We teach and try out self-driving software, and our full-size test vehicles are too slow and too costly for first experiments. We need a small programmable autonomous car that runs on an indoor floor or a table-top course.

1. Volume: 10 cars a year, built by hand. It is a middle-priced product. Cost matters, but ease of change and repair matters as much.
2. It must steer with its front wheels, like a road car. Software commands forward, stop and reverse, and left, straight and right. With no steering command it returns to straight.
3. Our existing code is for the Arduino Uno pattern (5 V) and is loaded through a USB type B lead. Both must carry over.
4. It must measure the distance to walls ahead, and ahead to each side, from 10 to 80 cm, on smooth and on matt floors.
5. Speed is at least 1 m/s on a level floor with fresh cells. It must also climb a 3% ramp.
6. It must turn round within a lane 0.7 m wide.
7. Ready to run, it is at most 180 mm long, 130 mm wide, 100 mm high and 500 g, to fit our carrying trays.
8. Ground clearance is at least 4 mm.
9. It runs for half an hour on household AA cells (up to 14.5 x 50.5 mm). A cell put in backwards must do no harm.
10. A hand switch must stop all motion, whatever the software does. Blocked wheels or steering must not burn anything out.
11. Faulty code will drive it into walls at 1 m/s. That should not break it.
12. It is used in dry rooms at 10 to 35 °C. Users repair it with a screwdriver, a soldering iron and ordinary bench tools.

The maker is a small prototype workshop with lathes, mills, gear cutting, a press, woodworking and electronics benches. It has outside suppliers for castings, mouldings, printed plastics, sheet metal, springs, plating, circuit boards and catalogue parts.

# The design

## What the floor and the trays ask

I size the drive at the 500 g limit, a weight of 4.9 N. With rolling drag taken as 5% of weight, a 3% ramp needs 4.9 × 0.08 = 0.39 N at the tread. Steering must reach lock against its own return spring. At ten cars a year no set of injection moulds pays, so shapes come from printing, cutting and turning, and electronics from standard parts.

## Main choices

| Question | Taken | Rejected | Why |
|---|---|---|---|
| Steering actuator | 130-size motor, gear sector, centring spring | micro servo | A usual servo wants 4.8 V; the motor cells give 4.5 V, falling to 3.3 V. Unpowered, it doesn't centre. |
| Reduction | two stages, 11.4:1 | one stage | With an 8-tooth pinion of module 0.5, one wheel needs 91 teeth and is 46 mm across, on a 27 mm tyre. |
| Motor switching | reversing relay and transistor per motor | bipolar bridge board | The bridge loses about 2 V of 4.5 V. |
| Supply | 3 AA for motors, 6 AA for logic | one pack | Nine volts is too much for the drive motor; 4.5 V is too little for the controller's regulator. |
| Boards | on edge across the car | flat | Flat is lower, but covers the battery box's top, where contacts and leads are reached. |

The wheelbase is 105 mm. The three motor cells lie across its middle, the drive sits at the tail, and the other six cells lie in a bought holder above it.

## Getting 1 m/s from a toy motor

An 8-tooth pinion drives a 26-tooth wheel. A second 8-tooth pinion drives 28 teeth on the axle, so the ratio is 26 × 28 / 64 = 11.4. At 13,000 rpm the 27 mm tyres run at 1.6 m/s unloaded.

Rated axle torque is 0.7 mN m × 11.4 × 0.81 = 6.5 mN m, or 0.48 N at the tread against the 0.39 N needed. Stall gives 2.2 N.

The axle gear's trough reaches 9 mm below the axle, which is 13.5 mm up. This leaves 4.5 mm of ground clearance.

The axle runs in greased half-bearings of the gearbox cover, each 7.4 mm long. With the whole car on one wheel, its 2 mm end sees 4.9 N × 6.2 mm / 0.785 mm³ = 39 MPa; a side force as great adds 4.9 × 13.5 / 0.785 = 84 MPa. Doubled for the shoulder's notch, the sum is 246 MPa, against about 400 MPa in rotating bending for hardened and tempered 42CrMo4. There is no differential. At full lock the rear wheels' paths differ by 67/225 = 30%, so the tyres scrub.

## Steering that centres itself

The steering motor turns a brass sector 4:1. A peg 4 mm from the sector's axis pushes the tie rod, which turns both knuckles by 25°.

| | Straight | At lock |
|---|---|---|
| Motor's rated push on the rod | 3.6 / 4 = 0.9 N | 3.6 / 2.9 = 1.2 N |
| Spring against it | 0.6 N | 0.7 N |
| Left for friction and tyres | 0.3 N | 0.5 N |

The margin is smallest near straight, so every pivot and slide gets PTFE grease. The rod's end stops meet the steering box's walls. A 16 ohm winding limits the motor held there to 4.5 / 16 = 0.28 A.

## Seeing walls

Three infrared sensors rated for 10 to 80 cm stand on stepped posts of the steering cover. One looks ahead, one 36° to the left and one 54° to the right. The left beam's axis is 31.6 mm up, above the kingpin bridge's 28.8 mm.

The front sensor looks level, with its beam's axis 28 mm up. Tipped down by 10.5°, it would see low objects close ahead, but its beam would meet the floor 14 cm away, and a matt floor would hide all walls beyond. Level, the beam meets the floor within 80 cm only if it spreads downward by more than 28/800, or 2°.

## Pieces and processes

| Pieces | Material | Process, and what it asks |
|---|---|---|
| Chassis, covers, battery door | PA12, dyed black | Nylon powder printing. Printed faces are too rough to set gear centres, so motor, gear-pin and axle seats are milled. |
| Bridge, knuckles, tie rod | PA12, white | Printed; pins and eyes upright, to come out round |
| Rims | PA12, painted | Printed face up; hub drilled for its press fit |
| Tyres | natural rubber | Compression moulding, in one simple mould |
| Motor pinions | stainless steel 303 | Turned, reamed 0.02 mm tight, hobbed |
| Compound pinion | phosphor bronze | Turned and hobbed; runs on a steel dowel |
| Compound and axle gears | brass C360 | Turned, reamed, hobbed |
| Sector | brass C360 | Cut from plate, reamed, hobbed |
| Rear axle | 42CrMo4, hardened and tempered | Turned, knurled, ground, blackened |
| Stub and sector pins | stainless steel 303 | Turned and knurled |
| Centring spring | stainless spring steel 301 | Bent from 0.4 mm wire |
| Battery contacts | brass C260, nickel-plated | Laser-cut; lugs folded at assembly |
| Controller, relay shield | FR4 | Etched and soldered |
| Sensor braces | beech, bamboo | Sawn sticks |

Motors, relays, sensors, terminals, dowels, cell springs, tail holder and seven tapping screws are bought.

## Wiring and protection

Motor current passes a slide switch, then a resettable fuse for each motor. The drive's fuse holds 0.4 A and trips at 0.8 A. A blocked motor draws 1.9 A on fresh cells and 1.1 A on spent ones, so both trip it. A fuse that trips at 1.5 A might not do so on half-used cells. The price is a thin margin on a level floor, where the drive takes 0.3 A, and none on the ramp, where it takes about 0.42 A at the 500 g limit; a warm fuse holds less. A long climb may therefore trip it. Starts and reversals are brief, but they and climbs have to be tested. Before release the drive needs a lower gear, for which 1.4 m/s leaves room, or a fuse that holds climbs and turns at lock at 35 °C, yet trips below 1.1 A at 10 °C.

Motor leads end in screw terminals. Sensors have three-pole plugs, and their signal leads end in jumper pins on the shield. The logic pack feeds the controller through its own fuse and a diode.

In the chassis, lips let a cell's plus pip reach its plate but stop a flat end 0.9 mm short. A reversed cell makes no contact there.

## Building and repairing it

1. Fit contacts and switch. Lay in axle, gears and drive motor together, and screw on the gearbox cover from below.
2. Press on the rear wheels. Fit sector, front wheels, tie rod and steering motor.
3. Join spring, bridge and steering cover, and lower them as one. The knuckles' pointed pins find the bridge's countersunk eyes.
4. Plug the boards together and tighten the terminals in the hand, because the battery box and left sensor later block their screws. Then glue the boards into their cradle.
5. Glue on tail holder and sensors, and brace the sensors' tops. Finish the wiring.

Hot-melt glue lets sensors and boards be moved. The price is that it must be peeled off the nose before the steering cover lifts.

## Check against the brief

| Target | Verdict |
|---|---|
| 10 a year, middle price | No injection moulds needed; not costed. Set-ups will dominate. |
| Commands, return to straight | Forward, off and reverse for each motor: met. Reaching lock on the 0.3 N left, and return against the idle motor: to be tested; the spring's preload must suit both. |
| Uno code, USB B | Headers and USB socket: met. The boards' chips aren't drawn, so running the code is to be tested. |
| Walls at 10 to 80 cm | Sides: within the sensors' rating, but the left beam passes close over the kingpin bridge; to be tested, and the sensor raised if it sees the bridge. Ahead: within the sensor's rating, and its level beam clears the floor to 80 cm unless it spreads downward by more than 2°; to be tested on smooth and on matt floors. Low objects close ahead may go unseen. |
| 1 m/s, 3% ramp | About 1.4 m/s and 0.48 N against 0.39 N by calculation. The ramp takes about 0.42 A, more than the 0.4 A the drive's fuse holds, so a long climb may trip it until gear or fuse is changed. To be tested |
| 0.7 m lane | Sweeps 0.58 m by geometry; scrub and steering play will widen it. To be tested. |
| 180 x 130 x 100 mm | Met: about 163 x 116 x 86 mm, with the snap on the tail holder's end |
| 500 g | Met by estimate: 280 + 6 × 23 = 418 g |
| 4 mm clearance | Met: 4.5 mm |
| Half an hour | Motors take about 0.8 A, so 0.4 Ah, and the logic 0.25 A, so 0.13 Ah; to be tested. The largest cells fit: 14.5 mm in bays of at least 14.6 mm, 50.5 mm in 53.4 mm (tail: 101 in 106 mm) |
| Reversed cell | Chassis: met. Tail holder: **missed**. The diode guards the board, but nothing blocks a single reversed cell. The others charge it, and it can leak or burst. Each plus end there needs an insulating ring that lets only a pip through, also where two cells meet end to end. That place shifts by 50.5 − 49.2 = 1.3 mm with the cells' length, more than a pip's 1.2 mm, so a ring fixed there would keep good cells apart. A ring that floats but can't be left out, or a bought holder that blocks reversed cells, has to be worked out. |
| Hand switch | Met. It is under the floor, so the car must be lifted; logic power is cut only at the battery snap. |
| Blocked motors | Protected by fuse and winding: the drive's fuse trips at 0.8 A, against 1.1 A on spent cells; held at lock, the steering motor reaches 35 + 35 = 70 °C in the warmest room. To be tested warm, also for starts and climbs |
| Wall at 1 m/s | The bumper reaches 30 mm ahead of the kingpins and the front sensor 25.5 mm, so the bumper strikes first, by 4.5 mm. One that ended at 24.5 mm would leave the blow to the sensor. It stands 9 mm out from the nose, so it is a solid plate, 2.2 mm thick. A wall slanted by more than about 30° strikes a front wheel first; its 2.2 mm nylon kingpin has to be worked out for that. To be tested. |
| Dry rooms, bench repair | Met; nothing is sealed. 10 to 35 °C: open, since the drive's fuse shifts with temperature |

## Still open

The model that follows doesn't have the tail holder's rings yet, and they hold up its release. So does the choice of the drive's gear or fuse.

design.py (build123d, millimetres) builds the pieces and their assembly, and ends with product, the parts list, where each made piece names the folder of its shop programs. Its other words: bodies: what moves as one, the first standing still; joins: how the copies of a body hold; joints: a tree, each at 0 in the pose drawn; flexible: thin and springy; stops: copies that meet at the end of a range; loops: pins that close a linkage; couples: gears, screws, belts and cables; rolls: how it runs on the floor; springs: their two ends; cables: drawn only; order: each copy with the way it comes from, and how far; show: about six seconds of the product at work; along: threaded on before the wire is fixed; window: a spring in windows of both bodies; in_place: wound, tied or threaded where it sits; yearly: how many are made in a year; spec: the ratings, loads, sizes and flows of such a product; turn: leaves its place by turning; drives: what moves each axis. Part 1 of 3:

FILE: design.py
import math
from functools import cache

from build123d import *

# The kingpins stand at x = 0, the tail toward +x, the car's left side toward -y. A pair (a, b) is a span.

WALL, RIB_T, ROOT_R = 1.4, 1.1, 0.5
PLAY, SPIGOT_PLAY = 0.2, 0.5  # running fits between printed faces; pairs of bosses that must both go in
SCREW_PILOT, SCREW_CLEAR, BOSS_D = 1.8, 2.4, 4.6  # for ST2.2 x 6.5 tapping screws
SCREW_WELL, SCREW_WELL_BOSS, PILOT_DEEP = 4.5, 6.5, 5.7

# Wheels
REAR_AXLE_X = 106
WHEEL_FACE = 38  # outer face, from the centre line
TYRE_D, TYRE_W, TYRE_SHOULDER = 27, 9, 1.5
AXLE_Z = TYRE_D / 2
TREAD_DEEP, TREAD_GROOVE, TREAD_NOTCHES, TREAD_SIPES, SIPE_ANGLE = 0.3, 0.5, 48, 24, 50
RIM_D, RIM_LIP, RIM_SEAT_D, RIM_BORE, RIM_W = 21.4, 1, 20.8, 18.2, 8.8
INNER_LIP = 0.8  # with the outer lip, it keeps the tyre on its seat in a bend
TYRE_STRETCH, SEAT_LAND, SEAT_TAPER = 0.44, 2.4, 0.15
SEAT_KEY_W, SEAT_KEY_L = 1.2, 6  # ribs that key the tyre
SPOKES, SPOKE_Z, SPOKE_W, SPOKE_SLOT, SPOKE_SLOT_R = 5, (-2.6, -0.5), (3, 4.8), 1.2, (5, 9.2)
LUG_R, LUG_D, CAP_D, NAVE_D = 3.7, 1.3, 3.6, 6.2
HUB_D, HUB_END, HUB_DEEP = 4.4, 10.7, 8
SHAFT_D, SHAFT_POINT = 2, 0.3  # pins, motor shafts and the axle's ends
PRESS_HOLE = 1.95  # drilled in the nylon, for knurled ends
PINION_BORE, BORE_LEAD = 1.98, 0.2  # reamed, for the motors' smooth shafts and the sector's peg
AXLE_D, AXLE_BEARING_D, AXLE_END, KNURL_L = 2.52, 2.6, HUB_DEEP, 6  # ground; the axle gear passes clear over the knurl
AXLE_L = 2 * (WHEEL_FACE - HUB_END + AXLE_END)  # it bottoms in both hubs, which sets its end play
STUB_L, STUB_HEAD = 14.3, (3.6, 1)  # it bottoms in the hub
SPOKE_TURN = {"front": 10, "rear": 34}

# Chassis floor
FLOOR_Z, LOW_FLOOR_Z, NOSE_Z = (10.6, 12), (6.8, 8.2), (11.6, 12.8)
NOSE_X, NOSE_STEP_X, FLOOR_STEP_X, TAIL_X = -20.8, -13.5, 16.4, 115.8
FRONT_HALF, SILL_HALF, SILL_X, SILL_HIGH = 18.9, 31.5, (25, 91), 1
ARCH_X, ARCH_HALF, REAR_HALF = 18.5, 28.2, 27
ARCH_RELIEF = (1.3, 2.8)  # off the arch's corner, so that the tyre passes it by 1.6 at full lock
WELL_WALL_X, WELL_WALL_FLARE, WELL_WALL_R = (6, 21), 2.8, 40  # the wheel-arch wall sweeps outward behind each front tyre
WELL_WALL_CREST = [(11, 20.5), (12, 23.6), (15, 24.6), (21, 22.8)]  # x, z of its rounded top
HORN_W = 5  # lower halves of the axle's bearings and thrust faces for the rear hubs
BEARING_W, BEARING_GUSSET = 5, 5  # their greased upper halves on the gearbox cover, which carry the tail's weight
TAB_X, TAB_HALF, TAB_Z = (-30, -17), 9.5, (NOSE_Z[0], 13.8)  # the bumper meets a wall 4.5 before the front sensor does
BUMPER_POST, BUMPER_POST_D, BUMPER_POST_BORE, BUMPER_POST_TOP = (-17.6, 15.6), 5.6, 3.2, 22
NOSE_POST_X, SIDE_POST, POST_D, POST_TOP = -19.3, (20.6, 22.6), 3.8, 19.4
BOX_POST, BOX_POST_TOP = (52, -14.6), 29  # on the battery box, under the terminals

# Cells, their box and its door
CELL_D, CELL_L, CELL_PITCH = 14.3, 50.3, 14.7  # IEC LR6 (AA)
BOX_X, BOX_HALF, BOX_TOP, BOX_R = (32.4, 80), 28.8, 25.1, 2.5
BOX_WALL, BOX_ROOF = 1.3, 1.2
CATCH_L, CATCH_OUT, CATCH_HIGH = 11, 1.4, 2.2
DOOR_Z, DOOR_LAP, DOOR_TAB_W = (7.7, 9.1), 1, 10
DOOR_SCREW, DOOR_BOSS_TOP, TONGUE_Y, TONGUE_W, TONGUE_L = (27.4, 19), 16, 23.4, 3.6, 1.2
STRIP_T, STRIP_R = 0.3, 0.4  # contacts
CONTACT_Y, CONTACT_Z, CONTACT_W, CONTACT_R = 27, (9.3, BOX_TOP - BOX_ROOF), 13.2, 1
# Lips hold the contacts' edges. A plus pip reaches between them to the plate; a flat end stops on them 0.9 short of it, and before its spring is solid.
LIP_Y, LIP_GAP, CONTACT_PLAY = 25.8, 9.6, 0.1
CONTACT_PAD_W = 8.4  # on the end wall, behind each cell: the plate lies on it
SIGN_Y, SIGN_SIZE = 18, (5, 1, 0.2)  # plus and minus in each trough
CELL_SPRING_WIRE, CELL_SPRING_R, CELL_SPRING_TURNS, CELL_SPRING_FREE = 0.6, (4.2, 1.9), 3.5, 6  # 2.2 N/mm: 4 to 7 N on cells 49.2 to 50.5 long
LUG_W, LUG_L, LUG_SLOT, LUG_HOLE = 3, 3.4, 1, 1.5

# Power switch
POCKET_X, POCKET_Y, POCKET_TOP, POCKET_GUTTER = (22.2, 30.4), (-27.8, -13.4), 19.4, (1.4, 0.4)  # the gutter behind it: wide, deep
SWITCH_L, SWITCH_W, SWITCH_H, SWITCH_BASE, SWITCH_PITCH, SWITCH_PLAY = 11.6, 5.4, 7.6, 1, 3.5, 0.25
LEVER_W, LEVER_OUT, LEVER_TRAVEL = 2.8, 4.4, 3

# Motors, size 130
MOTOR_D, MOTOR_FLATS, MOTOR_L, MOTOR_CAP, MOTOR_SHAFT_L = 20, 15, 25, 5, 9
MOTOR_BOSS_D, MOTOR_BOSS_H, MOTOR_REAR_BOSS, MOTOR_TAG_X, MOTOR_TAG_L = 6, 1.6, (10, 2), 6.6, 3
MOTOR_SEAT_PLAY, MOTOR_BOSS_PLAY, SADDLE_W = 0.1, 0.02, 12.4  # the front boss sits snugly in a milled seat, since it sets the gears' centres
MOTOR_RATED, MOTOR_STALL, MOTOR_RPM = 0.0007, 0.0032, 13000  # N m, on three alkaline cells
STEER_MOTOR_RATED, STEER_MOTOR_STALL = 0.001, 0.0016  # its 16 ohm winding may stand stalled on these cells; run down to 3.3 V they still give the rated torque
MOTOR_CAP_D, MOTOR_CAP_T, MOTOR_CAP_AT = 4, 1.6, (4.8, 5.4)  # suppression capacitor

# Gears
# Steel and bronze pinions on brass wheels, hobbed and greased. The contact ratio is 1.27.
MODULE, PRESSURE, SHIFT, BACKLASH = 0.5, 20, 0.4, 0.06  # the backlash comes off the wheels
PINION_TEETH, COMPOUND_TEETH, AXLE_TEETH, SECTOR_TEETH = 8, 26, 28, 32
PINION_L, PINION_TIP_D, PINION_GAP = 4.2, 5.3, {"drive": 1.9, "steering": 2.9}  # gaps to the motor's face
DRIVE_RATIO = COMPOUND_TEETH * AXLE_TEETH / PINION_TEETH**2

# Rear gearbox
GEARBOX_X, GEARBOX_HALF, GEAR_Z, GEARBOX_TOP = (79.5, 115.4), 21, 19.8, 28.8
DRIVE_MOTOR_Y = 8.9  # the motor's front face
COMPOUND_X = REAR_AXLE_X - math.sqrt((MODULE * (PINION_TEETH + AXLE_TEETH) / 2) ** 2 - (GEAR_Z - AXLE_Z) ** 2)
DRIVE_MOTOR_X = COMPOUND_X - MODULE * (PINION_TEETH + COMPOUND_TEETH) / 2
COMPOUND_Y, COMPOUND_W, COMPOUND_PIN = (11.4, 18), 2.4, (1.5, 10)
COMPOUND_BORE, PIN_SEAT_D = 1.55, 1.587  # drilled, and cut by a 1/16 inch ball mill
COMPOUND_HUB = (3.02, 0.8)  # pressed through the wheel; its end bears on the motor's wall, and keeps the teeth 0.6 off the motor's boss
WHEEL_BORE = {"compound": 3, "axle": 2.5}  # reamed, 0.02 tight
AXLE_GEAR_Y, AXLE_GEAR_HUB = (14.8, 17.6), (5, 1.1)
GEAR_WELL_R, GEAR_WELL_WALL, GEAR_WELL_PLAY = 7.8, 1.2, 0.8
GEARBOX_SCREW, GEAR_COVER_R = (98, 23.6), 3  # driven from below, since the tail holder lies over the cover

# Steering
# The spring turns the idle motor back, so all that slides gets PTFE grease for plastics: the kingpins and their thrust faces, the tie rod's
# eyes, slots and fork, the sector's pin and the spring's legs.
KINGPIN_Y, KINGPIN_D, KINGPIN_BORE, KINGPIN_SEAT_D, KINGPIN_SEAT_TOP, KNUCKLE_PLAY = 24, 2.2, 2.5, 5.6, 9.7, 0.4
KINGPIN_Z, KINGPIN_POINT, LEAD_IN = (5.4, 28), (0.8, 1.4), 0.4  # a long foot and a pointed top find the bridge's countersunk eye
STEER_ARM, TRAIL, LOCK, STEERED = 6.5, 1, 25, 15
KNUCKLE_D, KNUCKLE_BOSS, ARM_T, ARM_W, ARM_PIN_D, ARM_PIN_TOP = 4, (4.4, 5.8), 2.2, 3.6, 2.8, 21.5
ROD_Z, ROD_W = (15.5, 17.5), 6
ROD_X = -STEER_ARM + 0.2
ROD_TRAVEL = STEER_ARM * math.sin(math.radians(LOCK))
ROD_SHIFT = STEER_ARM * math.sin(math.radians(STEERED))
ROD_LUG_Z, ROD_LUG_T, FORK_Z = 14, 1.4, 12.2
ROD_WAIST = (10.4, 0.8)  # length and depth of the step in which the spring's legs hang
SLOT_RIB_W, SLOT_RIB_OUT = 1.2, 0.6  # beside the tie rod's slots
STEER_Z, STEER_MOTOR_X = 20.5, 4.2  # motor axis and front face; the cover parts here
STEER_BOX_X, STEER_BOX_HALF, HOUSING_X, HOUSING_HALF = (-13.3, 4.1), 13, (2.6, 23), 18.4
SECTOR_Z = STEER_Z - MODULE * (PINION_TEETH + SECTOR_TEETH) / 2
SECTOR_T, SECTOR_HALF, SECTOR_HUB, SECTOR_BORE = 3.04, 45, 4.2, 2.03  # its flanks stand at a right angle, and leave 11 teeth
SECTOR_X = (-2.8, -2.8 + SECTOR_T)
PEG_R, PEG_D, PEG_L, SECTOR_PIN_L = 4, 2, 6, 18  # the motor's rated torque gives the tie rod 0.9 N in the middle and 1.2 N at lock
SECTOR_PIN_KNURL = 2.5  # at its outer end, which never passes through the sector
SECTOR_TURN = math.degrees(math.asin(ROD_SHIFT / PEG_R))
STEER_SCREW, STEER_SCREW_SUNK, STEER_PILOT_END = (7.6, 13.7), 2, 12.4
COVER_END_X, HUMP_X, HOOD_X, HOOD_HALF = 21, (0, 14.5), (-6.2, 1), 8
HUMP_CHAMFER = 0.8
CLIP_X, CLIP_HALF, CLIP_HIGH, CLIP_R = (3, 7.4), 2.6, 3.4, 1.4  # two rounded jaws
CLIP_BORE, CLIP_SPLIT, CLIP_WINDOW = 2.2, 0.8, ((2, 8.4), 1.2)
BRIDGE_X, BRIDGE_Z, BRIDGE_KNEE, BRIDGE_EYE_D, BRIDGE_EYE_DROP = (-4.8, -0.4), (24.8, 28.8), 12, 5.4, 0.4
BRIDGE_SCREW_Y, BRIDGE_BOSS_D, COLLAR_D = 9.2, 4.3, 6.6  # two screws from under the cover carry the nose's weight
SPRING_Z, SPRING_R, SPRING_WIRE, SPRING_PITCH, SPRING_TURNS, SPRING_LEG = 25, 1.75, 0.4, 0.44, 4.5, 7.9
SPRING_X, SPRING_POST_D, SPRING_POST_END = -6.5, 2.8, -9.2
SPRING_NOSE = (0.3, -8.8)  # how high it stands on the post, and its steep face: the coil springs over it and stays behind it
SPRING_LUG_X, SPRING_LUG_TOP, SPRING_LUG_ROOF = (-10.6, -5.3), 19.4, 0.7  # on the tie rod; its roof parts the legs as the cover comes down
SPRING_SLOT_END, SPRING_SLOT_HALF, SPRING_THROAT_HALF, SPRING_WEDGE_X = -9.8, 5.5, 2.8, -12  # the legs' slots are open to the front
SPRING_PRELOAD = 42  # degrees, with the wheels straight: 0.6 N on the tie rod, 0.7 N at lock
SPRING_LUG_HALF = SPRING_R - SPRING_WIRE / 2
SPRING_OPEN = math.degrees(math.acos(SPRING_LUG_HALF / math.hypot(SPRING_LUG_HALF + ROD_SHIFT, SPRING_Z - SPRING_LUG_TOP))
                           - math.atan2(SPRING_Z - SPRING_LUG_TOP, SPRING_LUG_HALF + ROD_SHIFT))
BAND_SECTION = (1.6, 1.1)

# Boards: x from the socket end, y from the top edge, z toward the nose. Outline, holes and headers are the Arduino Uno R3's.
BOARD_T, BOARD_L, BOARD_W, BOARD_HOLE, CONTROLLER_R = 1.6, 68.58, 53.34, 3.2, 1
BOARD_END = [(66.04, 0), (66.04, 2.54), (BOARD_L, 5.08), (BOARD_L, 37.85), (66.04, 40.39), (66.04, 51.82), (64.52, BOARD_W)]
BOARD_HOLES = [(13.97, 2.54), (15.24, 50.8), (66.04, 7.62), (66.04, 35.56)]
PITCH, HEADER_H, STACK_H, HEADER_PIN, HEADER_HOLE = 2.54, 8.5, 11, 0.64, 1
HEADERS = {"power": (27.94, 2.54, 8), "analog": (50.8, 2.54, 6), "high": (18.8, 50.8, 10), "low": (45.72, 50.8, 8)}  # first pin, count
SHIELD_HEADERS = {**HEADERS, "power": (33.02, 2.54, 6), "high": (23.88, 50.8, 8)}  # the shield has the older, shorter rows
BOARD_CORNER, BOARD_LEAN, BOARD_ROLL, BOARD_YAW = (64.2, -29.6, 80.1), 17.5, -4.5, 2
CRADLE_X, CRADLE_Y, CRADLE_JAW = (61.5, 78.8), (-4, 21), 0.9  # two ribs on the battery box, on which the boards stand
SHIELD_START, SHIELD_GAP = 10, 11.5
USB_AT, USB_SIZE = (8.7, 36.85), (16.3, 12, 10.9)  # pin 1; USB 2.0 type B
USB_MOUTH_X, USB_LEG_X, USB_LEG_HALF, USB_LEG_HOLE = -6.3, 4, 6, 2.3
USB_Y = USB_AT[1] + 1.25
JACK_AT, JACK_MOUTH_X, JACK_SIZE, JACK_BLOCK, JACK_AXIS, JACK_MOUTH = (11.8, 7.7), -1.9, (14.5, 9, 11), 3.5, 6.5, 6.4  # for a 5.5 x 2.1 plug
JACK_SLOT, JACK_LEGS = (3, 1), [(0, 0, 90), (-6, 0, 90), (-3, -4.7, 0)]  # from pin 1, and each slot's direction
RELAY_AT, RELAY_SIZE = [(32, 17), (32, 36)], (20.2, 10, 12)
TERMINAL_AT, TERMINAL_PITCH, TERMINAL_POLES, TERMINAL_X, TERMINAL_H, TERMINAL_MOUTH_Z = (17.2, 7.6), 3.5, 12, (-4, 3), 9.4, 3.8
WIRE_PADS = {"vin": (65.5, 18), "ground": (65.5, 22), "cells": (65.5, 28)}
JUMPERS = {"5 V": (38.1, 115), "ground": (43.18, 120), "front": (50.8, 100), "left": (55.88, 80), "right": (60.96, 120)}  # socket, and the way its pin is bent
JUMPER_SPLAY, JUMPER_HANG, JUMPER_KNEE = 9, 28, 0.9  # degrees; the 5 V plug hangs further than the rest
JUMPER_D, JUMPER_L, JUMPER_BULGE, JUMPER_PIN = 3, 12, 4.2, (0.72, 6)

# Distance sensors: x toward the plug, y up, z the line of sight
SENSOR_L, SENSOR_BASE, SENSOR_MID, SENSOR_HOOD = 29.5, (13, 6.3), (8.4, 11.5), (7.2, 13.5)  # width, height
EMITTER_Y, DETECTOR_Y, LENS_Y, LENS_D = (-14.5, -6.8), (-2, 14.5), (-10.4, 9.6), 5.8
EAR_Y, EAR_D, EAR_T, EAR_HOLE = 18.5, 7.5, 1.5, 3.2  # the lower ear is cut off
SENSOR_BOARD_Z, SENSOR_TAB, SENSOR_WALL = (2, 3.2), (14.7, 10), 0.9
SOCKET_X, SOCKET_W, SOCKET_H, PLUG_END, PLUG_PITCH = (6.6, 13), 7.9, 4.8, 15.2, 2  # JST PH, 3 poles
# The front sensor looks level. Tipped down, its beam would meet the floor, and a matt one would hide the walls beyond.
SENSORS = {"front": ((-12, 0, 38.6), -90, 0, 0), "left": ((20, -14, 42), -54, 0, 0), "right": ((20, 6.4, 44.6), -144, 0, 0)}  # place, aim, tip, roll
# Each sensor's foot stands in a stepped post of the steering cover while its glue sets: x, y, top
RESTS, REST_D = {"front": [(-12.4, -6.5, 25), (-12.4, 6.5, 25)], "left": [(19, -13, 29)], "right": [(19, 14.9, 31.4)]}, 3.6
STICKS = {"long": (2.2, 33), "thin": (1, 33), "short": (2.2, 22)}  # diameter, length

# Tail holder for six AA cells: x to the tail, y from its left end
HOLDER_W, HOLDER_L, HOLDER_H, HOLDER_WALL, HOLDER_END, HOLDER_SIDE_H = 47, 110, 15.8, 1, 2, 9.8
HOLDER_TABS, HOLDER_PITCH, HOLDER_AXIS = [(6, 20.5), (43.5, 66.5), (89.5, 104)], 15.2, 8.4  # bays 14.6 wide, for IEC LR6
HOLDER_RIB_H, HOLDER_GUSSET = 5.5, (26, 14)
HOLDER_CORNER, HOLDER_TILT = (86.5, -62, 29), 8
HOLDER_RAMP_Y, HOLDER_RAMP_END, HOLDER_STOP = 17.5, 112, 2  # two ribs on the gearbox cover, on which it lies
SNAP_PITCH, SNAP_PAD, SNAP_EYELET, SNAP_AT = 12.7, (26, 13, 2.6), (3, 1.8), (28.2, 39, 10.2)  # PP3 snap studs

# What the builder adds by hand: sticks (start, toward), runs of glue (x, y, z and radius along each), the band's left half
BRACES = {"long": ((-18.5, -4.4, 56.8), (10.5, -19, 62)), "thin": ((-19, 4, 55.6), (13, 11, 61.8)), "short": ((14.8, 8, 62.5), (13.5, -14, 63))}
GLUE_BEADS = {
    "nose": [[(-22, -4, 24, 0.4), (-20.5, -5, 23, 1.5), (-18.5, -6.5, 21.5, 3.4), (-15.5, -7.5, 21, 4.8), (-12.5, -8.5, 22, 4), (-10, -9, 22, 2), (-9, -9, 22, 0.6)],
             [(-10, -7.5, 28, 0.4), (-10, -8, 26.5, 1.4), (-9, -8.5, 24.5, 1.5), (-9.5, -9, 23, 2), (-9, -9.5, 21.5, 1.2)],
             [(-16, -6, 21.5, 1.5), (-16.5, -2, 22.5, 3), (-16, 2, 22, 2.4), (-15, 6, 22.5, 3.6), (-13, 9, 22.5, 2.4), (-12.5, 10.5, 22, 0.6)]],
    "left foot": [[(10.5, -12, 31, 0.4), (11, -13, 28.5, 1.8), (12, -14.5, 25.5, 2.8), (14, -15, 23, 3), (15, -15, 21, 1.5)],
                  [(12.5, -14.5, 24, 1.2), (15.5, -15, 25, 3), (19, -14, 25.5, 2.4), (22, -14.5, 27, 2.8), (24.5, -14, 27, 0.8)],
                  [(19, -16.5, 25, 0.8), (21, -19, 25, 1.9), (23, -20, 27, 2.4), (24, -20, 29.5, 1.3), (25, -19.5, 32, 0.3)]],
    "right foot": [[(12.5, 17.5, 32, 0.4), (12.5, 17, 29.5, 2.2), (12, 16.5, 26.5, 1.8), (13, 15.5, 23.5, 2.6), (13, 15, 21, 1.6)],
                   [(12, 16, 27.5, 0.8), (15, 13.5, 28, 2.8), (18, 10.5, 28.5, 2), (21, 7.5, 29, 2.6), (23, 5, 29, 0.5)]],
    "front top": [[(-24.8, 0, 55, 0.6), (-24, -0.5, 55, 1.6), (-23, -1.5, 54.5, 2.8), (-21.5, -2.5, 55, 3), (-19.5, -3.5, 56, 2.4), (-17, -5, 57.5, 1.4), (-15.5, -6, 58, 0.6)],
                  [(-22.5, -4, 55.5, 0.8), (-20.5, -5, 55, 1.3), (-19, -5.3, 54.8, 0.7), (-17.5, -5.5, 54.5, 0.3)],
                  [(-24, 0, 54, 1), (-21.5, 2.5, 54, 2.4), (-18.5, 4, 55, 1.8), (-16, 4.5, 56, 0.5)]],
    "left top": [[(8.5, -14.5, 63.5, 0.6), (10, -15, 63, 2.6), (12.5, -16, 62.5, 4.2), (15.5, -16, 61.5, 4.4), (18.5, -16, 60, 3.4), (20.5, -16.5, 59.5, 0.8)],
                 [(6.5, -17, 60.5, 0.5), (8.5, -18.5, 60.5, 1.7), (11.5, -19.5, 59, 2.2), (14.5, -20.5, 58, 2.8), (16.5, -21, 58, 2), (17.5, -21.3, 58, 0.5)]],
    "right top": [[(9.5, 12, 61, 0.6), (11, 11.5, 62, 2.7), (13.5, 10.5, 62.5, 4.3), (16, 9, 62.5, 3.6), (18, 8, 61, 2.4), (19.5, 7, 60, 0.6)],
                  [(11.5, 9.5, 62.5, 1), (10.5, 8.5, 60.5, 1.4), (10.5, 8, 58.5, 0.7), (10.7, 8, 57, 0.3)]],
    "boards": [[(65, -24.5, 25.8, 0.9), (66.5, -24, 26, 2.2), (68.5, -23.5, 26, 1.7), (70.5, -23.5, 26.2, 2), (72.5, -24, 26, 1.3), (74, -24.5, 25.8, 0.6)],
               [(50, -13.2, 30, 0.4), (51, -14, 30, 1.6), (52.5, -15, 29.6, 2.1), (53.8, -16, 30, 1), (54.4, -16.5, 30.2, 0.3)],
               [(66, -18, 25.5, 0.8), (66, -15.5, 26, 2.4), (65.5, -11, 26, 2), (65.5, -4, 26.5, 3.4), (66, 8, 26.5, 3), (66.5, 20, 27.5, 4), (66.5, 23.5, 27.5, 1)],
               [(78, -15, 27, 1), (78, -11, 27.5, 4.4), (78, -3, 28, 5), (78, 9, 28.5, 4.6), (78.5, 20, 29.5, 5.6), (79, 26, 29.5, 4.4), (79, 28, 29.5, 1)]],
}
GLUE_RIPPLE = (1.08, 0.86, 1.04, 1.12, 0.84, 1.02, 0.92)  # a bead's radius, round it; the ridges wander along the run
HOLDER_GLUE_X, HOLDER_GLUE_HALF = (89, HOLDER_RAMP_END), 16
BAND_WAY = [(-21.7, 0, 11), (-21.7, -10.1, 11), (-21.7, -10.1, 13.4), (-15, -12.6, 17.6), (-3, -19.9, 9), (3.6, -19.9, 9), (3.6, -19.9, 6.2), (3.6, 0, 6.2)]
CAPACITOR_AT, CAPACITOR_LEAN, CAPACITOR_SIZE, CAPACITOR_LEGS = (27, 4.5, 79), 20, (4.6, 2.8), (3.4, 11)
SPLICE_AT, SPLICE_TURN, SPLICE_T = (31.6, -24.2, 57.4), -36, (0.8, 2.8)  # the tape is thin at its edges and thick over the joints
SPLICE_JOINTS, SOLDER_D = {"supply": [(-6.4, 2.8), (-0.6, 5), (-1.4, 9.2)], "ground": [(-7, 0.4), (1, -1.2), (5, 0), (6.4, 3)]}, 1.5
# The tape's creases: z, the x of both edges, and how far each of its five folds stands out of the joints' plane
SPLICE_FOLDS = [(-12, (-1, 3.5), (0.6, -0.5, 0.8, -0.3, 0.5)), (-8.5, (-2.6, 4.4), (-0.5, 0.9, -0.6, 0.7, -0.6)), (-4, (-5.8, 4.8), (0.8, -0.7, 0.6, -0.8, 0.6)),
                (-0.5, (-6.8, 7.4), (-0.1, 0.4, -0.3, 0.3, -0.4)), (3.5, (-5.6, 8.8), (0.1, -0.3, 0.4, -0.3, 0.3)), (8, (-3.4, 9), (0, 0.2, -0.9, 0.8, -0.8)),
                (10.5, (-3, 3), (0.1, -0.1, 0.7, -0.5, 0.9)), (13, (-2.6, -1), (0.5, 0.3, 0.6, 0.3, 0.5))]


def mid(span):
    return (span[0] + span[1]) / 2


def size(span):
    return abs(span[1] - span[0])


def both(half):
    return -half, half


def about(centre, width):
    return centre - width / 2, centre + width / 2


def grown(span, by):
    return span[0] - by, span[1] + by


def pair(x, y):
    return (x, -y), (x, y)


def whole(half_outline):
    """An outline that is the same on both sides of y = 0, from its points on the +y side."""
    return [(x, -y) for x, y in half_outline] + list(reversed(half_outline))


def block(x, y, z, r=0, draft=0, mode=Mode.ADD):
    """A rectangle drawn at z[0] and extruded to z[1], narrowing by the draft."""
    with BuildSketch(Plane((mid(x), mid(y), z[0]), (1, 0, 0), (0, 0, z[1] - z[0]))) as outline:
        RectangleRounded(size(x), size(y), r) if r else Rectangle(size(x), size(y))
    return extrude(outline.sketch, size(z), taper=draft, mode=mode)


def room(x, y, z, r=0):
    return block(x, y, z, r, mode=Mode.SUBTRACT)


def post(at, d, z, draft=0, mode=Mode.ADD):
    """A circle drawn at z[0] and extruded to z[1], narrowing by the draft."""
    with BuildSketch(Plane((*at, z[0]), (1, 0, 0), (0, 0, z[1] - z[0]))) as outline:
        Circle(d / 2)
    return extrude(outline.sketch, size(z), taper=draft, mode=mode)


def round_x(x, y, z, d, mode=Mode.ADD):
    with BuildSketch(Plane.YZ.offset(x[0])) as outline, Locations((y, z)):
        Circle(d / 2)
    return extrude(outline.sketch, size(x), mode=mode)


def round_y(x, y, z, d, mode=Mode.ADD):
    with BuildSketch(Plane.XZ.offset(-y[1])) as outline, Locations((x, z)):
        Circle(d / 2)
    return extrude(outline.sketch, size(y), mode=mode)


def prism(points, axis, span, mode=Mode.ADD):
    """A polygon extruded over a span of the axis "x" (points y, z), "y" (x, z) or "z" (x, y)."""
    plane, way = {"x": (Plane.YZ.offset(span[0]), (1, 0, 0)), "y": (Plane.XZ.offset(-span[0]), (0, 1, 0)), "z": (Plane.XY.offset(span[0]), (0, 0, 1))}[axis]
    with BuildSketch(plane) as outline:
        Polygon(*points, align=None)
    return extrude(outline.sketch, size(span), dir=way, mode=mode)


def turned(points, mode=Mode.ADD):
    """A polygon of points r, z revolved about the z axis."""
    with BuildSketch(Plane.XZ) as outline:
        Polygon(*points, align=None)
    return revolve(outline.sketch, Axis.Z, mode=mode)


def countersink(at, d, z, way):
    """The lead-in of an upright hole whose mouth lies at z and looks up (way 1) or down (-1)."""
    return post(at, d + 2 * LEAD_IN, (z, z - way * LEAD_IN), 45, Mode.SUBTRACT)


def motor_outline(plane, more=0):
    with BuildSketch(plane) as outline:
        Circle(MOTOR_D / 2 + more)
        Rectangle(2 * MOTOR_D, MOTOR_FLATS + 2 * more, mode=Mode.INTERSECT)
    return outline.sketch


def tip_diameter(teeth):
    return PINION_TIP_D if teeth == PINION_TEETH else MODULE * (teeth + 2 - 2 * SHIFT)


def gear_outline(teeth):
    """Involute teeth, one of them on +x. Pinions are shifted out and wheels in, by the same amount."""
    pinion = teeth == PINION_TEETH
    shift, angle = SHIFT if pinion else -SHIFT, math.radians(PRESSURE)
    pitch = MODULE * teeth / 2
    base, root = pitch * math.cos(angle), pitch - MODULE * (1.25 - shift)
    tip = tip_diameter(teeth) / 2
    foot = root + MODULE / 4 * pinion
    involute = lambda a: math.tan(a) - a
    thick = MODULE * (math.pi / 2 + 2 * shift * math.tan(angle)) - (0 if pinion else BACKLASH)
    half = lambda r: thick / (2 * pitch) + involute(angle) - involute(math.acos(min(1, base / r)))
    polar = lambda r, a: (r * math.cos(a), r * math.sin(a))
    start, step = max(base, root), 2 * math.pi / teeth
    radii = [start, (2 * start + tip) / 3, tip]
    with BuildSketch() as outline:
        with BuildLine():
            for k in range(teeth):
                for side in (-1, 1):
                    ThreePointArc(*[polar(r, k * step + side * half(r)) for r in radii])
                    if foot < start:
                        Line(polar(foot, k * step + side * half(start)), polar(start, k * step + side * half(start)))
                ThreePointArc(*[polar(tip, k * step + side * half(tip)) for side in (-1, 0, 1)])
                ThreePointArc(polar(foot, k * step + half(start)), polar(root, (k + 0.5) * step), polar(foot, (k + 1) * step - half(start)))
        make_face()
    return outline.sketch


def meshing(turn, teeth, toward, other_teeth):
    """How a gear stands that lies in the direction toward from a gear that is turned by turn."""
    return toward + 180 + 180 / other_teeth - (turn - toward) * teeth / other_teeth


CELL_X = [mid(BOX_X) + k * CELL_PITCH for k in (-1, 0, 1)]
CELL_Z = DOOR_Z[1] + CELL_D / 2  # the cells lie on the door
CELL_PLUS = (-1, 1, -1)  # the side to which each cell's plus points
PLATE_Y = CONTACT_Y - STRIP_T  # the contacts' faces
CONTACTS = {"plus": (CELL_X[0], -1), "minus": (CELL_X[2], 1), "left link": (mid(CELL_X[1:]), -1), "right link": (mid(CELL_X[:2]), 1)}
BOX_ROOM_X, BOX_ROOM_Y = grown(BOX_X, -BOX_WALL), both(BOX_HALF - BOX_WALL)
LEDGE_X = BOX_X[1] + 0.1
WELL_Y = grown(AXLE_GEAR_Y, GEAR_WELL_PLAY)
MOTOR_WALL_Y = (DRIVE_MOTOR_Y + 0.1, DRIVE_MOTOR_Y + 0.1 + WALL)
PIN_PAD_Y = (COMPOUND_Y[1] + PLAY, GEARBOX_HALF - WALL / 2)
COMPOUND_PIN_Y = about(mid((MOTOR_WALL_Y[1], PIN_PAD_Y[0])), COMPOUND_PIN[1])
SECTOR_PIN_X = (STEER_BOX_X[1] - SECTOR_PIN_L, STEER_BOX_X[1])
PEG_END_X = SECTOR_X[1] - PEG_L
MOTOR_SEAT_D, SADDLE_D = MOTOR_BOSS_D + 2 * MOTOR_BOSS_PLAY, MOTOR_REAR_BOSS[0] + 2 * MOTOR_SEAT_PLAY
ROD_SLOT_W = ROD_W + 2 * PLAY
SWITCH_AT = (mid(POCKET_X), mid(POCKET_Y), FLOOR_Z[1])


def cell_room():
    """The hollow of the battery box. Each end wall has slots for its contacts, behind lips, and pads that back them."""
    roof = BOX_TOP - BOX_ROOF
    deep = (roof, DOOR_Z[1])
    with BuildPart() as guides:
        for side in (-1, 1):
            block(BOX_X, (side * LIP_Y, side * BOX_HALF), deep)
        for name, (x, side) in CONTACTS.items():
            span = CELL_PITCH if "link" in name else 0
            room(about(x, span + CONTACT_W + 2 * CONTACT_PLAY), about(side * BOX_HALF, 2 * (BOX_HALF - CONTACT_Y + STRIP_T + CONTACT_PLAY)), deep)
            room(about(x, span + LIP_GAP), about(side * CONTACT_Y, CONTACT_W), deep)
            block(about(x, span + CONTACT_PAD_W), (side * CONTACT_Y, side * BOX_HALF), deep)
    with BuildPart() as hollow:
        block(BOX_ROOM_X, BOX_ROOM_Y, (DOOR_Z[0], roof), BOX_R - BOX_WALL)
        add(guides.part, mode=Mode.SUBTRACT)
        long, wide, high = SIGN_SIZE
        for x, side in zip(CELL_X, CELL_PLUS):
            for y in both(SIGN_Y):
                block(about(x, long), about(y, wide), (roof, roof - high), mode=Mode.SUBTRACT)
            block(about(x, wide), about(side * SIGN_Y, long), (roof, roof - high), mode=Mode.SUBTRACT)
    return hollow.part


def board_cradle(y):
    """A rib that slopes with the lower edges of both boards, and takes the shield's edge between two jaws."""
    with BuildPart() as boards:
        block((0, BOARD_L), (0, BOARD_W - CRADLE_JAW), both(2 * SHIELD_GAP))
        block((0, BOARD_L), (0, BOARD_W), (-2 * SHIELD_GAP, SHIELD_GAP - 2 * WALL))
        prism([(BOARD_W, SHIELD_GAP - PLAY / 2), (BOARD_W, SHIELD_GAP + BOARD_T + PLAY / 2), (BOARD_W - CRADLE_JAW, SHIELD_GAP + BOARD_T + LEAD_IN),
               (BOARD_W - CRADLE_JAW, SHIELD_GAP - LEAD_IN)], "x", (0, BOARD_L))
    with BuildPart() as rib:
        block(CRADLE_X, about(y, WALL), (BOX_TOP - BOX_ROOF / 2, 1.5 * BOX_TOP))
        add(BOARDS * boards.part, mode=Mode.SUBTRACT)
    return rib.part


def wheel_well_wall(side):
    """The wall behind a front tyre: hollow toward the wheel, with a rounded crest that rises past the steering cover."""
    start, finish = WELL_WALL_X
    with BuildPart() as wall:
        with BuildSketch(Plane.XZ):
            with BuildLine():
                crest = Spline(*WELL_WALL_CREST)
                Polyline(crest @ 1, (finish, LOW_FLOOR_Z[1]), (start, LOW_FLOOR_Z[1]), (start, STEER_Z), crest @ 0)
            make_face()
        extrude(amount=SILL_HALF, both=True)
        with BuildSketch():
            with BuildLine():
                RadiusArc((start, side * HOUSING_HALF), (finish, side * (HOUSING_HALF + WELL_WALL_FLARE)), -side * WELL_WALL_R)
                Polyline((finish, side * (HOUSING_HALF + WELL_WALL_FLARE)), (finish, side * (HOUSING_HALF - WALL)), (start, side * (HOUSING_HALF - WALL)), (start, side * HOUSING_HALF))
            make_face()
        extrude(amount=BOX_TOP, dir=(0, 0, 1), mode=Mode.INTERSECT)
        block((FLOOR_STEP_X + WALL / 2, finish), both(SILL_HALF), (0, mid(FLOOR_Z)), mode=Mode.SUBTRACT)
    return wall.part


def pin_seat(z):
    """The trough for the compound gear's pin, with the ball mill's round ends."""
    with BuildSketch(Plane((COMPOUND_X, mid(COMPOUND_PIN_Y), z))) as half:
        SlotCenterToCenter(COMPOUND_PIN[1] + PLAY, PIN_SEAT_D, rotation=90)
        split(bisect_by=Plane.YZ)
    return revolve(half.sketch, Axis((COMPOUND_X, 0, z), (0, 1, 0)), mode=Mode.SUBTRACT)

@cache
def make_chassis():
    low, floor = LOW_FLOOR_Z[1], FLOOR_Z[1]
    with BuildPart() as plate:  # nose, sunk front floor and main floor
        prism([(NOSE_X, NOSE_Z[1]), (NOSE_STEP_X + WALL, NOSE_Z[1]), (NOSE_STEP_X + WALL, low), (FLOOR_STEP_X, low), (FLOOR_STEP_X, floor), (TAIL_X, floor),
               (TAIL_X, FLOOR_Z[0]), (FLOOR_STEP_X + WALL, FLOOR_Z[0]), (FLOOR_STEP_X + WALL, LOW_FLOOR_Z[0]), (NOSE_STEP_X, LOW_FLOOR_Z[0]),
               (NOSE_STEP_X, NOSE_Z[0]), (NOSE_X, NOSE_Z[0])], "y", both(SILL_HALF))
        seat, corner = KINGPIN_SEAT_D / 2, SILL_HALF - ARCH_HALF
        prism(whole([(NOSE_X, FRONT_HALF - 1.5), (NOSE_X + 1.5, FRONT_HALF), (-seat, FRONT_HALF), (-seat, KINGPIN_Y), (seat, KINGPIN_Y), (seat, FRONT_HALF),
                     (ARCH_X, FRONT_HALF), (ARCH_X, ARCH_HALF - ARCH_RELIEF[1]), (ARCH_X + ARCH_RELIEF[0], ARCH_HALF),
                     (SILL_X[0] - corner, ARCH_HALF), (SILL_X[0], SILL_HALF), (SILL_X[1], SILL_HALF), (SILL_X[1], REAR_HALF),
                     (REAR_AXLE_X + HORN_W / 2, REAR_HALF), (REAR_AXLE_X + HORN_W, GEARBOX_HALF + 0.4), (TAIL_X, GEARBOX_HALF + 0.4)]), "z", (0, BOX_TOP), Mode.INTERSECT)
    with BuildPart() as well:  # under the axle gear
        round_y(REAR_AXLE_X, grown(WELL_Y, 2), AXLE_Z, 2 * (GEAR_WELL_R + GEAR_WELL_WALL))
        block(about(REAR_AXLE_X, 3 * GEAR_WELL_R), grown(WELL_Y, GEAR_WELL_WALL + 0.2), (mid(FLOOR_Z), 0), mode=Mode.INTERSECT)
    with BuildPart() as well_room:
        round_y(REAR_AXLE_X, grown(WELL_Y, 2), AXLE_Z, 2 * GEAR_WELL_R)
        block(about(REAR_AXLE_X, 3 * GEAR_WELL_R), grown(WELL_Y, 0.1), (floor, 0), mode=Mode.INTERSECT)
    with BuildPart() as box:
        block(BOX_X, both(BOX_HALF), (floor, BOX_TOP), BOX_R)
        fillet(box.edges().group_by(Axis.Z)[-1], 1.2)
        for side in (-1, 1):
            y = side * (BOX_HALF - 1)
            prism([(y, BOX_TOP - 0.2), (y, BOX_TOP - CATCH_HIGH), (side * (BOX_HALF + CATCH_OUT), BOX_TOP - CATCH_HIGH), (side * (BOX_HALF + CATCH_OUT), BOX_TOP - CATCH_HIGH + 0.5)],
                  "x", about(mid(BOX_X), CATCH_L))
    with BuildPart() as chassis:
        # steering box and motor housing
        block(STEER_BOX_X, both(STEER_BOX_HALF), (low, STEER_Z), 1.5)
        block(HOUSING_X, both(HOUSING_HALF), (low, STEER_Z), 1.5)
        room((STEER_BOX_X[0] + WALL + 0.1, HOUSING_X[0] - 0.1), both(STEER_BOX_HALF - WALL - 0.1), (low, STEER_Z), 0.5)
        room((STEER_BOX_X[1], BOX_X[0]), both(HOUSING_HALF - WALL - 0.1), (low, STEER_Z), 0.5)
        block((FLOOR_STEP_X + WALL / 2, BOX_X[0]), both(SILL_HALF), (0, mid(FLOOR_Z)), mode=Mode.SUBTRACT)
        for side in (-1, 1):
            add(wheel_well_wall(side))
        for x in both(ROD_SLOT_W / 2 + SLOT_RIB_W / 2 - PLAY):
            for side in (-1, 1):
                block(about(ROD_X + x, SLOT_RIB_W + 2 * PLAY), (side * (STEER_BOX_HALF - WALL / 2), side * (STEER_BOX_HALF + SLOT_RIB_OUT)), (low, STEER_Z))
        room(about(ROD_X, ROD_SLOT_W), both(HOUSING_HALF), (ROD_Z[0] - 0.1, STEER_Z))
        add(plate.part)
        block((SECTOR_X[0] - PLAY - WALL, SECTOR_X[0] - PLAY), both(2.5), (low, SECTOR_Z))  # thrust faces for the sector
        round_x((SECTOR_X[0] - PLAY - WALL, SECTOR_X[0]), 0, SECTOR_Z, SHAFT_D + 2 * PLAY, Mode.SUBTRACT)
        block((SECTOR_X[1] + PLAY, HOUSING_X[0]), both(2.5), (low, SECTOR_Z + 2.5))
        saddle = STEER_MOTOR_X + MOTOR_L + 0.1
        block((saddle, saddle + WALL), about(0, SADDLE_W), (floor, STEER_Z))
        round_x((HOUSING_X[0] - 1, STEER_MOTOR_X), 0, STEER_Z, MOTOR_SEAT_D, Mode.SUBTRACT)
        round_x((saddle, saddle + WALL), 0, STEER_Z, SADDLE_D, Mode.SUBTRACT)
        block((HOUSING_X[0], SECTOR_PIN_X[1] + WALL), both(SHAFT_D), (low, SECTOR_Z + SHAFT_D))  # the sector's pin bottoms in it
        round_x((NOSE_STEP_X - 0.1, SECTOR_PIN_X[1]), 0, SECTOR_Z, PRESS_HOLE, Mode.SUBTRACT)
        for at in pair(*STEER_SCREW):
            post(at, BOSS_D, (low, STEER_Z - STEER_SCREW_SUNK))
            block(about(at[0], RIB_T), (at[1], math.copysign(HOUSING_HALF - WALL / 2, at[1])), (low, STEER_Z - STEER_SCREW_SUNK))
            post(at, SCREW_PILOT, (STEER_Z - STEER_SCREW_SUNK, STEER_PILOT_END), mode=Mode.SUBTRACT)
            post(at, SCREW_CLEAR, (LOW_FLOOR_Z[0], STEER_PILOT_END), mode=Mode.SUBTRACT)
        for at in pair(0, KINGPIN_Y):
            post(at, KINGPIN_SEAT_D, LOW_FLOOR_Z)
            post(at, KINGPIN_SEAT_D - 0.8, (LOW_FLOOR_Z[0], KINGPIN_Z[0]))
            post(at, KINGPIN_SEAT_D - 0.8, (low, KINGPIN_SEAT_TOP))
            post(at, KINGPIN_BORE, (0, AXLE_Z), mode=Mode.SUBTRACT)
            countersink(at, KINGPIN_BORE, KINGPIN_SEAT_TOP, 1)
        # bumper
        tab = [(TAB_X[0], TAB_HALF - 1.5), (TAB_X[0] + 1.5, TAB_HALF), (TAB_X[1], TAB_HALF)]
        prism(whole(tab), "z", TAB_Z)
        for at in pair(*BUMPER_POST):
            post(at, BUMPER_POST_D, (NOSE_Z[1], BUMPER_POST_TOP))
            post(at, BUMPER_POST_BORE, (BUMPER_POST_TOP, NOSE_Z[1]), mode=Mode.SUBTRACT)
            post(at, SCREW_CLEAR, (0, NOSE_Z[1]), mode=Mode.SUBTRACT)
        post((NOSE_POST_X, 0), POST_D, (NOSE_Z[1], POST_TOP))
        post((NOSE_POST_X, 0), SCREW_PILOT, (POST_TOP, NOSE_Z[1] + 1), mode=Mode.SUBTRACT)
        # sills, body posts and switch pocket
        for side in (-1, 1):
            prism([(side * (SILL_HALF - y), floor + z) for y, z in ((0, 0), (0.5, SILL_HIGH), (1.1, SILL_HIGH), (1.2, 0))], "x", SILL_X)
        block(POCKET_X, POCKET_Y, (floor, POCKET_TOP))
        block((POCKET_X[1], POCKET_X[1] + POCKET_GUTTER[0]), POCKET_Y, (floor, floor - POCKET_GUTTER[1]), mode=Mode.SUBTRACT)
        for at in pair(*SIDE_POST):
            post(at, POST_D, (floor, POST_TOP))
            post(at, SCREW_PILOT, (POST_TOP, floor + 1), mode=Mode.SUBTRACT)
        room(about(SWITCH_AT[0], SWITCH_W + SWITCH_PLAY), about(SWITCH_AT[1], SWITCH_L + SWITCH_PLAY), (floor, STEER_Z))
        block(about(SWITCH_AT[0], LEVER_W + 1), about(SWITCH_AT[1], LEVER_W + LEVER_TRAVEL + 1), FLOOR_Z, mode=Mode.SUBTRACT)
        # gearbox
        block(GEARBOX_X, both(GEARBOX_HALF), (floor, GEAR_Z))
        room((BOX_X[1] - 2, GEARBOX_X[1] - WALL), both(GEARBOX_HALF - WALL), (floor, GEAR_Z), 0.5)
        block((GEARBOX_X[0], COMPOUND_X + 3), MOTOR_WALL_Y, (floor, GEAR_Z))
        saddle = DRIVE_MOTOR_Y - MOTOR_L - 0.1
        block(about(DRIVE_MOTOR_X, SADDLE_W), (saddle - WALL, saddle), (floor, GEAR_Z))
        block(about(COMPOUND_X, 4.4), PIN_PAD_Y, (floor, GEAR_Z))
        add(well.part)
        add(well_room.part, mode=Mode.SUBTRACT)
        round_y(REAR_AXLE_X, grown((AXLE_GEAR_Y[0], AXLE_GEAR_Y[1] + AXLE_GEAR_HUB[1]), 3 * PLAY), AXLE_Z, AXLE_GEAR_HUB[0] + 3 * PLAY, Mode.SUBTRACT)
        round_y(DRIVE_MOTOR_X, MOTOR_WALL_Y, GEAR_Z, MOTOR_SEAT_D, Mode.SUBTRACT)
        round_y(DRIVE_MOTOR_X, (saddle - WALL, saddle), GEAR_Z, SADDLE_D, Mode.SUBTRACT)
        for side in (-1, 1):
            block(about(REAR_AXLE_X, HORN_W), (side * (GEARBOX_HALF - WALL / 2), side * REAR_HALF), (floor, AXLE_Z))
        pin_seat(GEAR_Z)
        round_y(REAR_AXLE_X, both(REAR_HALF), AXLE_Z, AXLE_BEARING_D, Mode.SUBTRACT)
        room(about(REAR_AXLE_X, BEARING_W + PLAY / 2), both(REAR_HALF), (AXLE_Z, GEAR_Z))
        for at in pair(*GEARBOX_SCREW):
            post(at, SCREW_WELL_BOSS, (floor, GEAR_Z))
            post(at, SCREW_WELL + 0.2, (FLOOR_Z[0], GEAR_Z - WALL), mode=Mode.SUBTRACT)
            post(at, SCREW_CLEAR, (GEAR_Z - WALL, GEAR_Z), mode=Mode.SUBTRACT)
        # battery box, open below
        add(box.part)
        block((BOX_X[0] - DOOR_LAP, LEDGE_X + WALL), both(BOX_HALF + DOOR_LAP), (DOOR_Z[0], FLOOR_Z[0]), BOX_R)
        for y in CRADLE_Y:
            add(board_cradle(y))
        post(BOX_POST, POST_D, (BOX_TOP, BOX_POST_TOP))
        post(BOX_POST, SCREW_PILOT, (BOX_POST_TOP, BOX_TOP), mode=Mode.SUBTRACT)
        add(cell_room(), mode=Mode.SUBTRACT)
        block((BOX_ROOM_X[0] - DOOR_LAP, LEDGE_X), grown(BOX_ROOM_Y, DOOR_LAP), DOOR_Z, BOX_R - BOX_WALL, mode=Mode.SUBTRACT)
        block((DOOR_SCREW[0], BOX_ROOM_X[0]), about(DOOR_SCREW[1], DOOR_TAB_W + 2 * PLAY), DOOR_Z, mode=Mode.SUBTRACT)
        post(DOOR_SCREW, BOSS_D, (DOOR_Z[1], floor))
        post(DOOR_SCREW, BOSS_D, (floor, DOOR_BOSS_TOP))
        post(DOOR_SCREW, SCREW_PILOT, (DOOR_Z[1], DOOR_BOSS_TOP), mode=Mode.SUBTRACT)
        for y in both(TONGUE_Y):
            block((BOX_ROOM_X[1] - 1, LEDGE_X), about(y, TONGUE_W + 2 * PLAY), (DOOR_Z[1], FLOOR_Z[0]), mode=Mode.SUBTRACT)
            block((LEDGE_X, LEDGE_X + WALL + 0.4), about(y, TONGUE_W + 2 * PLAY), (DOOR_Z[1], floor), mode=Mode.SUBTRACT)
        for x in (mid(CELL_X[:2]), mid(CELL_X[1:])):
            block(about(x, RIB_T), both(CELL_L / 2 - 3), (BOX_TOP - BOX_ROOF, BOX_TOP - BOX_ROOF - 3))
        for x, side in CONTACTS.values():
            block(about(x, LUG_W + PLAY), (side * CONTACT_Y, side * (CONTACT_Y - LUG_SLOT)), (BOX_TOP - BOX_ROOF, BOX_TOP), mode=Mode.SUBTRACT)
    return chassis.part


def make_battery_door():
    t = size(DOOR_Z)
    x, y = (BOX_ROOM_X[0] - DOOR_LAP + PLAY, LEDGE_X - 3 * PLAY), grown(BOX_ROOM_Y, DOOR_LAP - PLAY)
    with BuildPart() as door:
        block(x, y, (0, t), BOX_R - BOX_WALL)
        block((DOOR_SCREW[0] - BOSS_D / 2 - 0.3, x[0] + BOSS_D), about(DOOR_SCREW[1], DOOR_TAB_W), (0, t), BOSS_D / 2)
        post(DOOR_SCREW, SCREW_CLEAR, (0, t), mode=Mode.SUBTRACT)
        for at in both(TONGUE_Y):
            block((x[1] - 2, LEDGE_X + TONGUE_L), about(at, TONGUE_W), (t, t + 1.2))
        for k in range(4):  # finger grip
            block(about(x[0] + 4 + 2.4 * k, 1.2), both(8), (0, 0.4), mode=Mode.SUBTRACT)
    return door.part


HUMP_TOP = MOTOR_FLATS / 2 + WALL
HOOD_TOP = BRIDGE_Z[0] - 0.1 - STEER_Z
BRIDGE_SCREWS = pair(mid(BRIDGE_X), BRIDGE_SCREW_Y)


def steering_cover_room():
    """The hollow under hood and hump, for the pinion and the motor."""
    with BuildPart() as hollow:
        extrude(motor_outline(Plane.YZ.offset(HUMP_X[0]), MOTOR_SEAT_PLAY), COVER_END_X + 1)
        block((HUMP_X[0] + WALL, BOX_X[0]), both(HOUSING_HALF), (0, 2 * HUMP_TOP), mode=Mode.INTERSECT)
        block((HOOD_X[0] + 1.2, HUMP_X[0] + 2 * WALL), both(BRIDGE_SCREW_Y - COLLAR_D / 2 - 0.3), (0, HOOD_TOP - 1.2))
        round_x((STEER_MOTOR_X - MOTOR_SHAFT_L - 2 * PLAY, HUMP_X[0]), 0, 0, SHAFT_D + 3 * PLAY)  # for the shaft's end
    return hollow.part


def sensor_rest(name, x, y, top):
    """A post on the steering cover, stepped to the sensor's foot and to one of its walls."""
    with BuildPart() as rest:
        post((x, y), REST_D, (0, top - STEER_Z))
        add(STEERING_COVER.inverse() * sensor_at(name), mode=Mode.SUBTRACT)
    return rest.part


def wire_clip():
    """Two rounded jaws on the hump, split along the top, round a bore for the motor's leads."""
    top, bore = HUMP_TOP + CLIP_HIGH, HUMP_TOP + CLIP_BORE / 2
    with BuildPart() as clip:
        block(CLIP_X, both(CLIP_HALF), (HUMP_TOP - WALL / 2, top))
        fillet(clip.edges().group_by(Axis.Z)[-1].filter_by(Axis.X), CLIP_R)
        fillet(clip.edges().filter_by(Plane.YZ).filter_by(lambda e: e.center().Z > HUMP_TOP), ROOT_R)
        round_x(CLIP_X, 0, bore, CLIP_BORE, Mode.SUBTRACT)
        room(CLIP_X, about(0, CLIP_SPLIT), (bore, top))
        prism([(0, top - 2 * LEAD_IN), (2 * LEAD_IN, top), (-2 * LEAD_IN, top)], "x", CLIP_X, Mode.SUBTRACT)
    return clip.part


@cache
def make_steering_cover():
    """Origin midway between the kingpins, in the face that lies on the chassis."""
    with BuildPart() as hump:
        extrude(motor_outline(Plane.YZ.offset(HUMP_X[0]), WALL), size(HUMP_X))
        block(HUMP_X, both(HOUSING_HALF), (WALL, 2 * HUMP_TOP), mode=Mode.INTERSECT)
        fillet(hump.edges().group_by(Axis.Z)[-1].filter_by(Axis.X), 3)
        chamfer(hump.faces().sort_by(Axis.X)[0].edges().filter_by(lambda e: e.center().Z > WALL + 0.1), HUMP_CHAMFER)
    with BuildPart() as cover:
        block(STEER_BOX_X, both(STEER_BOX_HALF), (0, WALL), 1.5)
        block((HOUSING_X[0], COVER_END_X), both(HOUSING_HALF), (0, WALL), 1.5)
        for side in (-1, 1):  # round the crests of the wheel-arch walls
            room((WELL_WALL_CREST[0][0] - PLAY, COVER_END_X), (side * (HOUSING_HALF - WALL - PLAY), side * SILL_HALF), (0, WALL))
        add(hump.part)
        block(HOOD_X, both(HOOD_HALF), (WALL, HOOD_TOP))
        for at in BRIDGE_SCREWS:
            post(at, COLLAR_D, (WALL, HOOD_TOP))
            post(at, BRIDGE_BOSS_D + SPIGOT_PLAY, (HOOD_TOP, WALL), mode=Mode.SUBTRACT)
            post(at, SCREW_CLEAR, (0, WALL), mode=Mode.SUBTRACT)
        block((HOOD_X[0] + 0.1, BRIDGE_X[0] - PLAY), both(2.6), (HOOD_TOP, BRIDGE_Z[1] - STEER_Z))  # guide in front of the bridge
        add(wire_clip())
        add(steering_cover_room(), mode=Mode.SUBTRACT)
        block((STEER_BOX_X[1] - WALL, STEER_BOX_X[1]), about(0, MOTOR_SEAT_D + 2 * WALL), (HUMP_TOP - WALL / 2, 0))  # over the motor's boss
        round_x((HOUSING_X[0], STEER_MOTOR_X), 0, 0, MOTOR_SEAT_D, Mode.SUBTRACT)
        room(CLIP_WINDOW[0], both(CLIP_WINDOW[1]), (HUMP_TOP - WALL / 2, HUMP_TOP + CLIP_BORE / 2))
        axis, (nose, face) = SPRING_Z - STEER_Z, SPRING_NOSE
        crown = axis + SPRING_POST_D / 2
        round_x((SPRING_POST_END, HOOD_X[0] + 0.6), 0, axis, SPRING_POST_D)
        prism([(face, axis), (face, crown + nose), (SPRING_POST_END, crown + nose), (SPRING_POST_END - LEAD_IN, crown - LEAD_IN), (SPRING_POST_END, axis)], "y", about(0, RIB_T))
        prism(whole([(SPRING_WEDGE_X, LEAD_IN), (SPRING_SLOT_END, SPRING_LUG_HALF), (HOOD_X[0], SPRING_LUG_HALF), (HOOD_X[0], SPRING_SLOT_HALF), (SPRING_SLOT_END, SPRING_SLOT_HALF),
                     (SPRING_SLOT_END, SPRING_THROAT_HALF), (STEER_BOX_X[0], SPRING_THROAT_HALF)]), "z", (0, WALL), Mode.SUBTRACT)  # round the wedge that parts the spring's legs
        for name, places in RESTS.items():
            for at in places:
                add(sensor_rest(name, *at))
        for side in (-1, 1):
            block(about(ROD_X, ROD_W), (side * (STEER_BOX_HALF - 0.2), side * (STEER_BOX_HALF - WALL)), (0, ROD_Z[1] + PLAY - STEER_Z))
        for at in pair(*STEER_SCREW):
            post(at, SCREW_WELL + 1.8, (0, -STEER_SCREW_SUNK))
            post(at, SCREW_WELL, (1 - STEER_SCREW_SUNK, WALL), mode=Mode.SUBTRACT)
            post(at, SCREW_CLEAR, (-STEER_SCREW_SUNK, 0), mode=Mode.SUBTRACT)
    return cover.part


GEAR_COVER_X, GEAR_COVER_ROOF = (BOX_X[1] + 0.3, GEARBOX_X[1] - 0.1), MOTOR_FLATS / 2 + MOTOR_SEAT_PLAY


def gearbox_cover_room():
    """The hollow under the gearbox cover; it is open toward the battery box."""
    with BuildPart() as hollow:
        block((GEAR_COVER_X[0] - 4, GEAR_COVER_X[1] - WALL), both(GEARBOX_HALF - 0.1 - WALL), (0, GEAR_COVER_ROOF))
        fillet(hollow.edges().group_by(Axis.Z)[-1].sort_by(Axis.X)[-1], GEAR_COVER_R - WALL)
        fillet(hollow.edges().group_by(Axis.Z)[-1].filter_by(Axis.X), ROOT_R)
    return hollow.part


def under_holder(x):
    return HOLDER_CORNER[2] + (x - HOLDER_CORNER[0]) * math.tan(math.radians(HOLDER_TILT))


def holder_ramp(y):
    """A rib on the gearbox cover that slopes with the tail holder's floor, with a stop for its front edge."""
    stop = HOLDER_CORNER[0] - HOLDER_STOP * math.tan(math.radians(HOLDER_TILT))
    height = lambda x: under_holder(x) - GEAR_Z
    with BuildPart() as rib:
        block((stop - WALL, HOLDER_RAMP_END), about(y, RIB_T), (GEARBOX_TOP - GEAR_Z, height(HOLDER_RAMP_END)))
        prism([(stop - WALL, GEAR_COVER_ROOF), (HOLDER_RAMP_END, GEAR_COVER_ROOF), (HOLDER_RAMP_END, height(HOLDER_RAMP_END)), (stop, height(stop)),
               (stop, height(stop) + HOLDER_STOP), (stop - WALL, height(stop) + HOLDER_STOP)], "y", about(y, 2 * RIB_T), Mode.INTERSECT)
    return rib.part
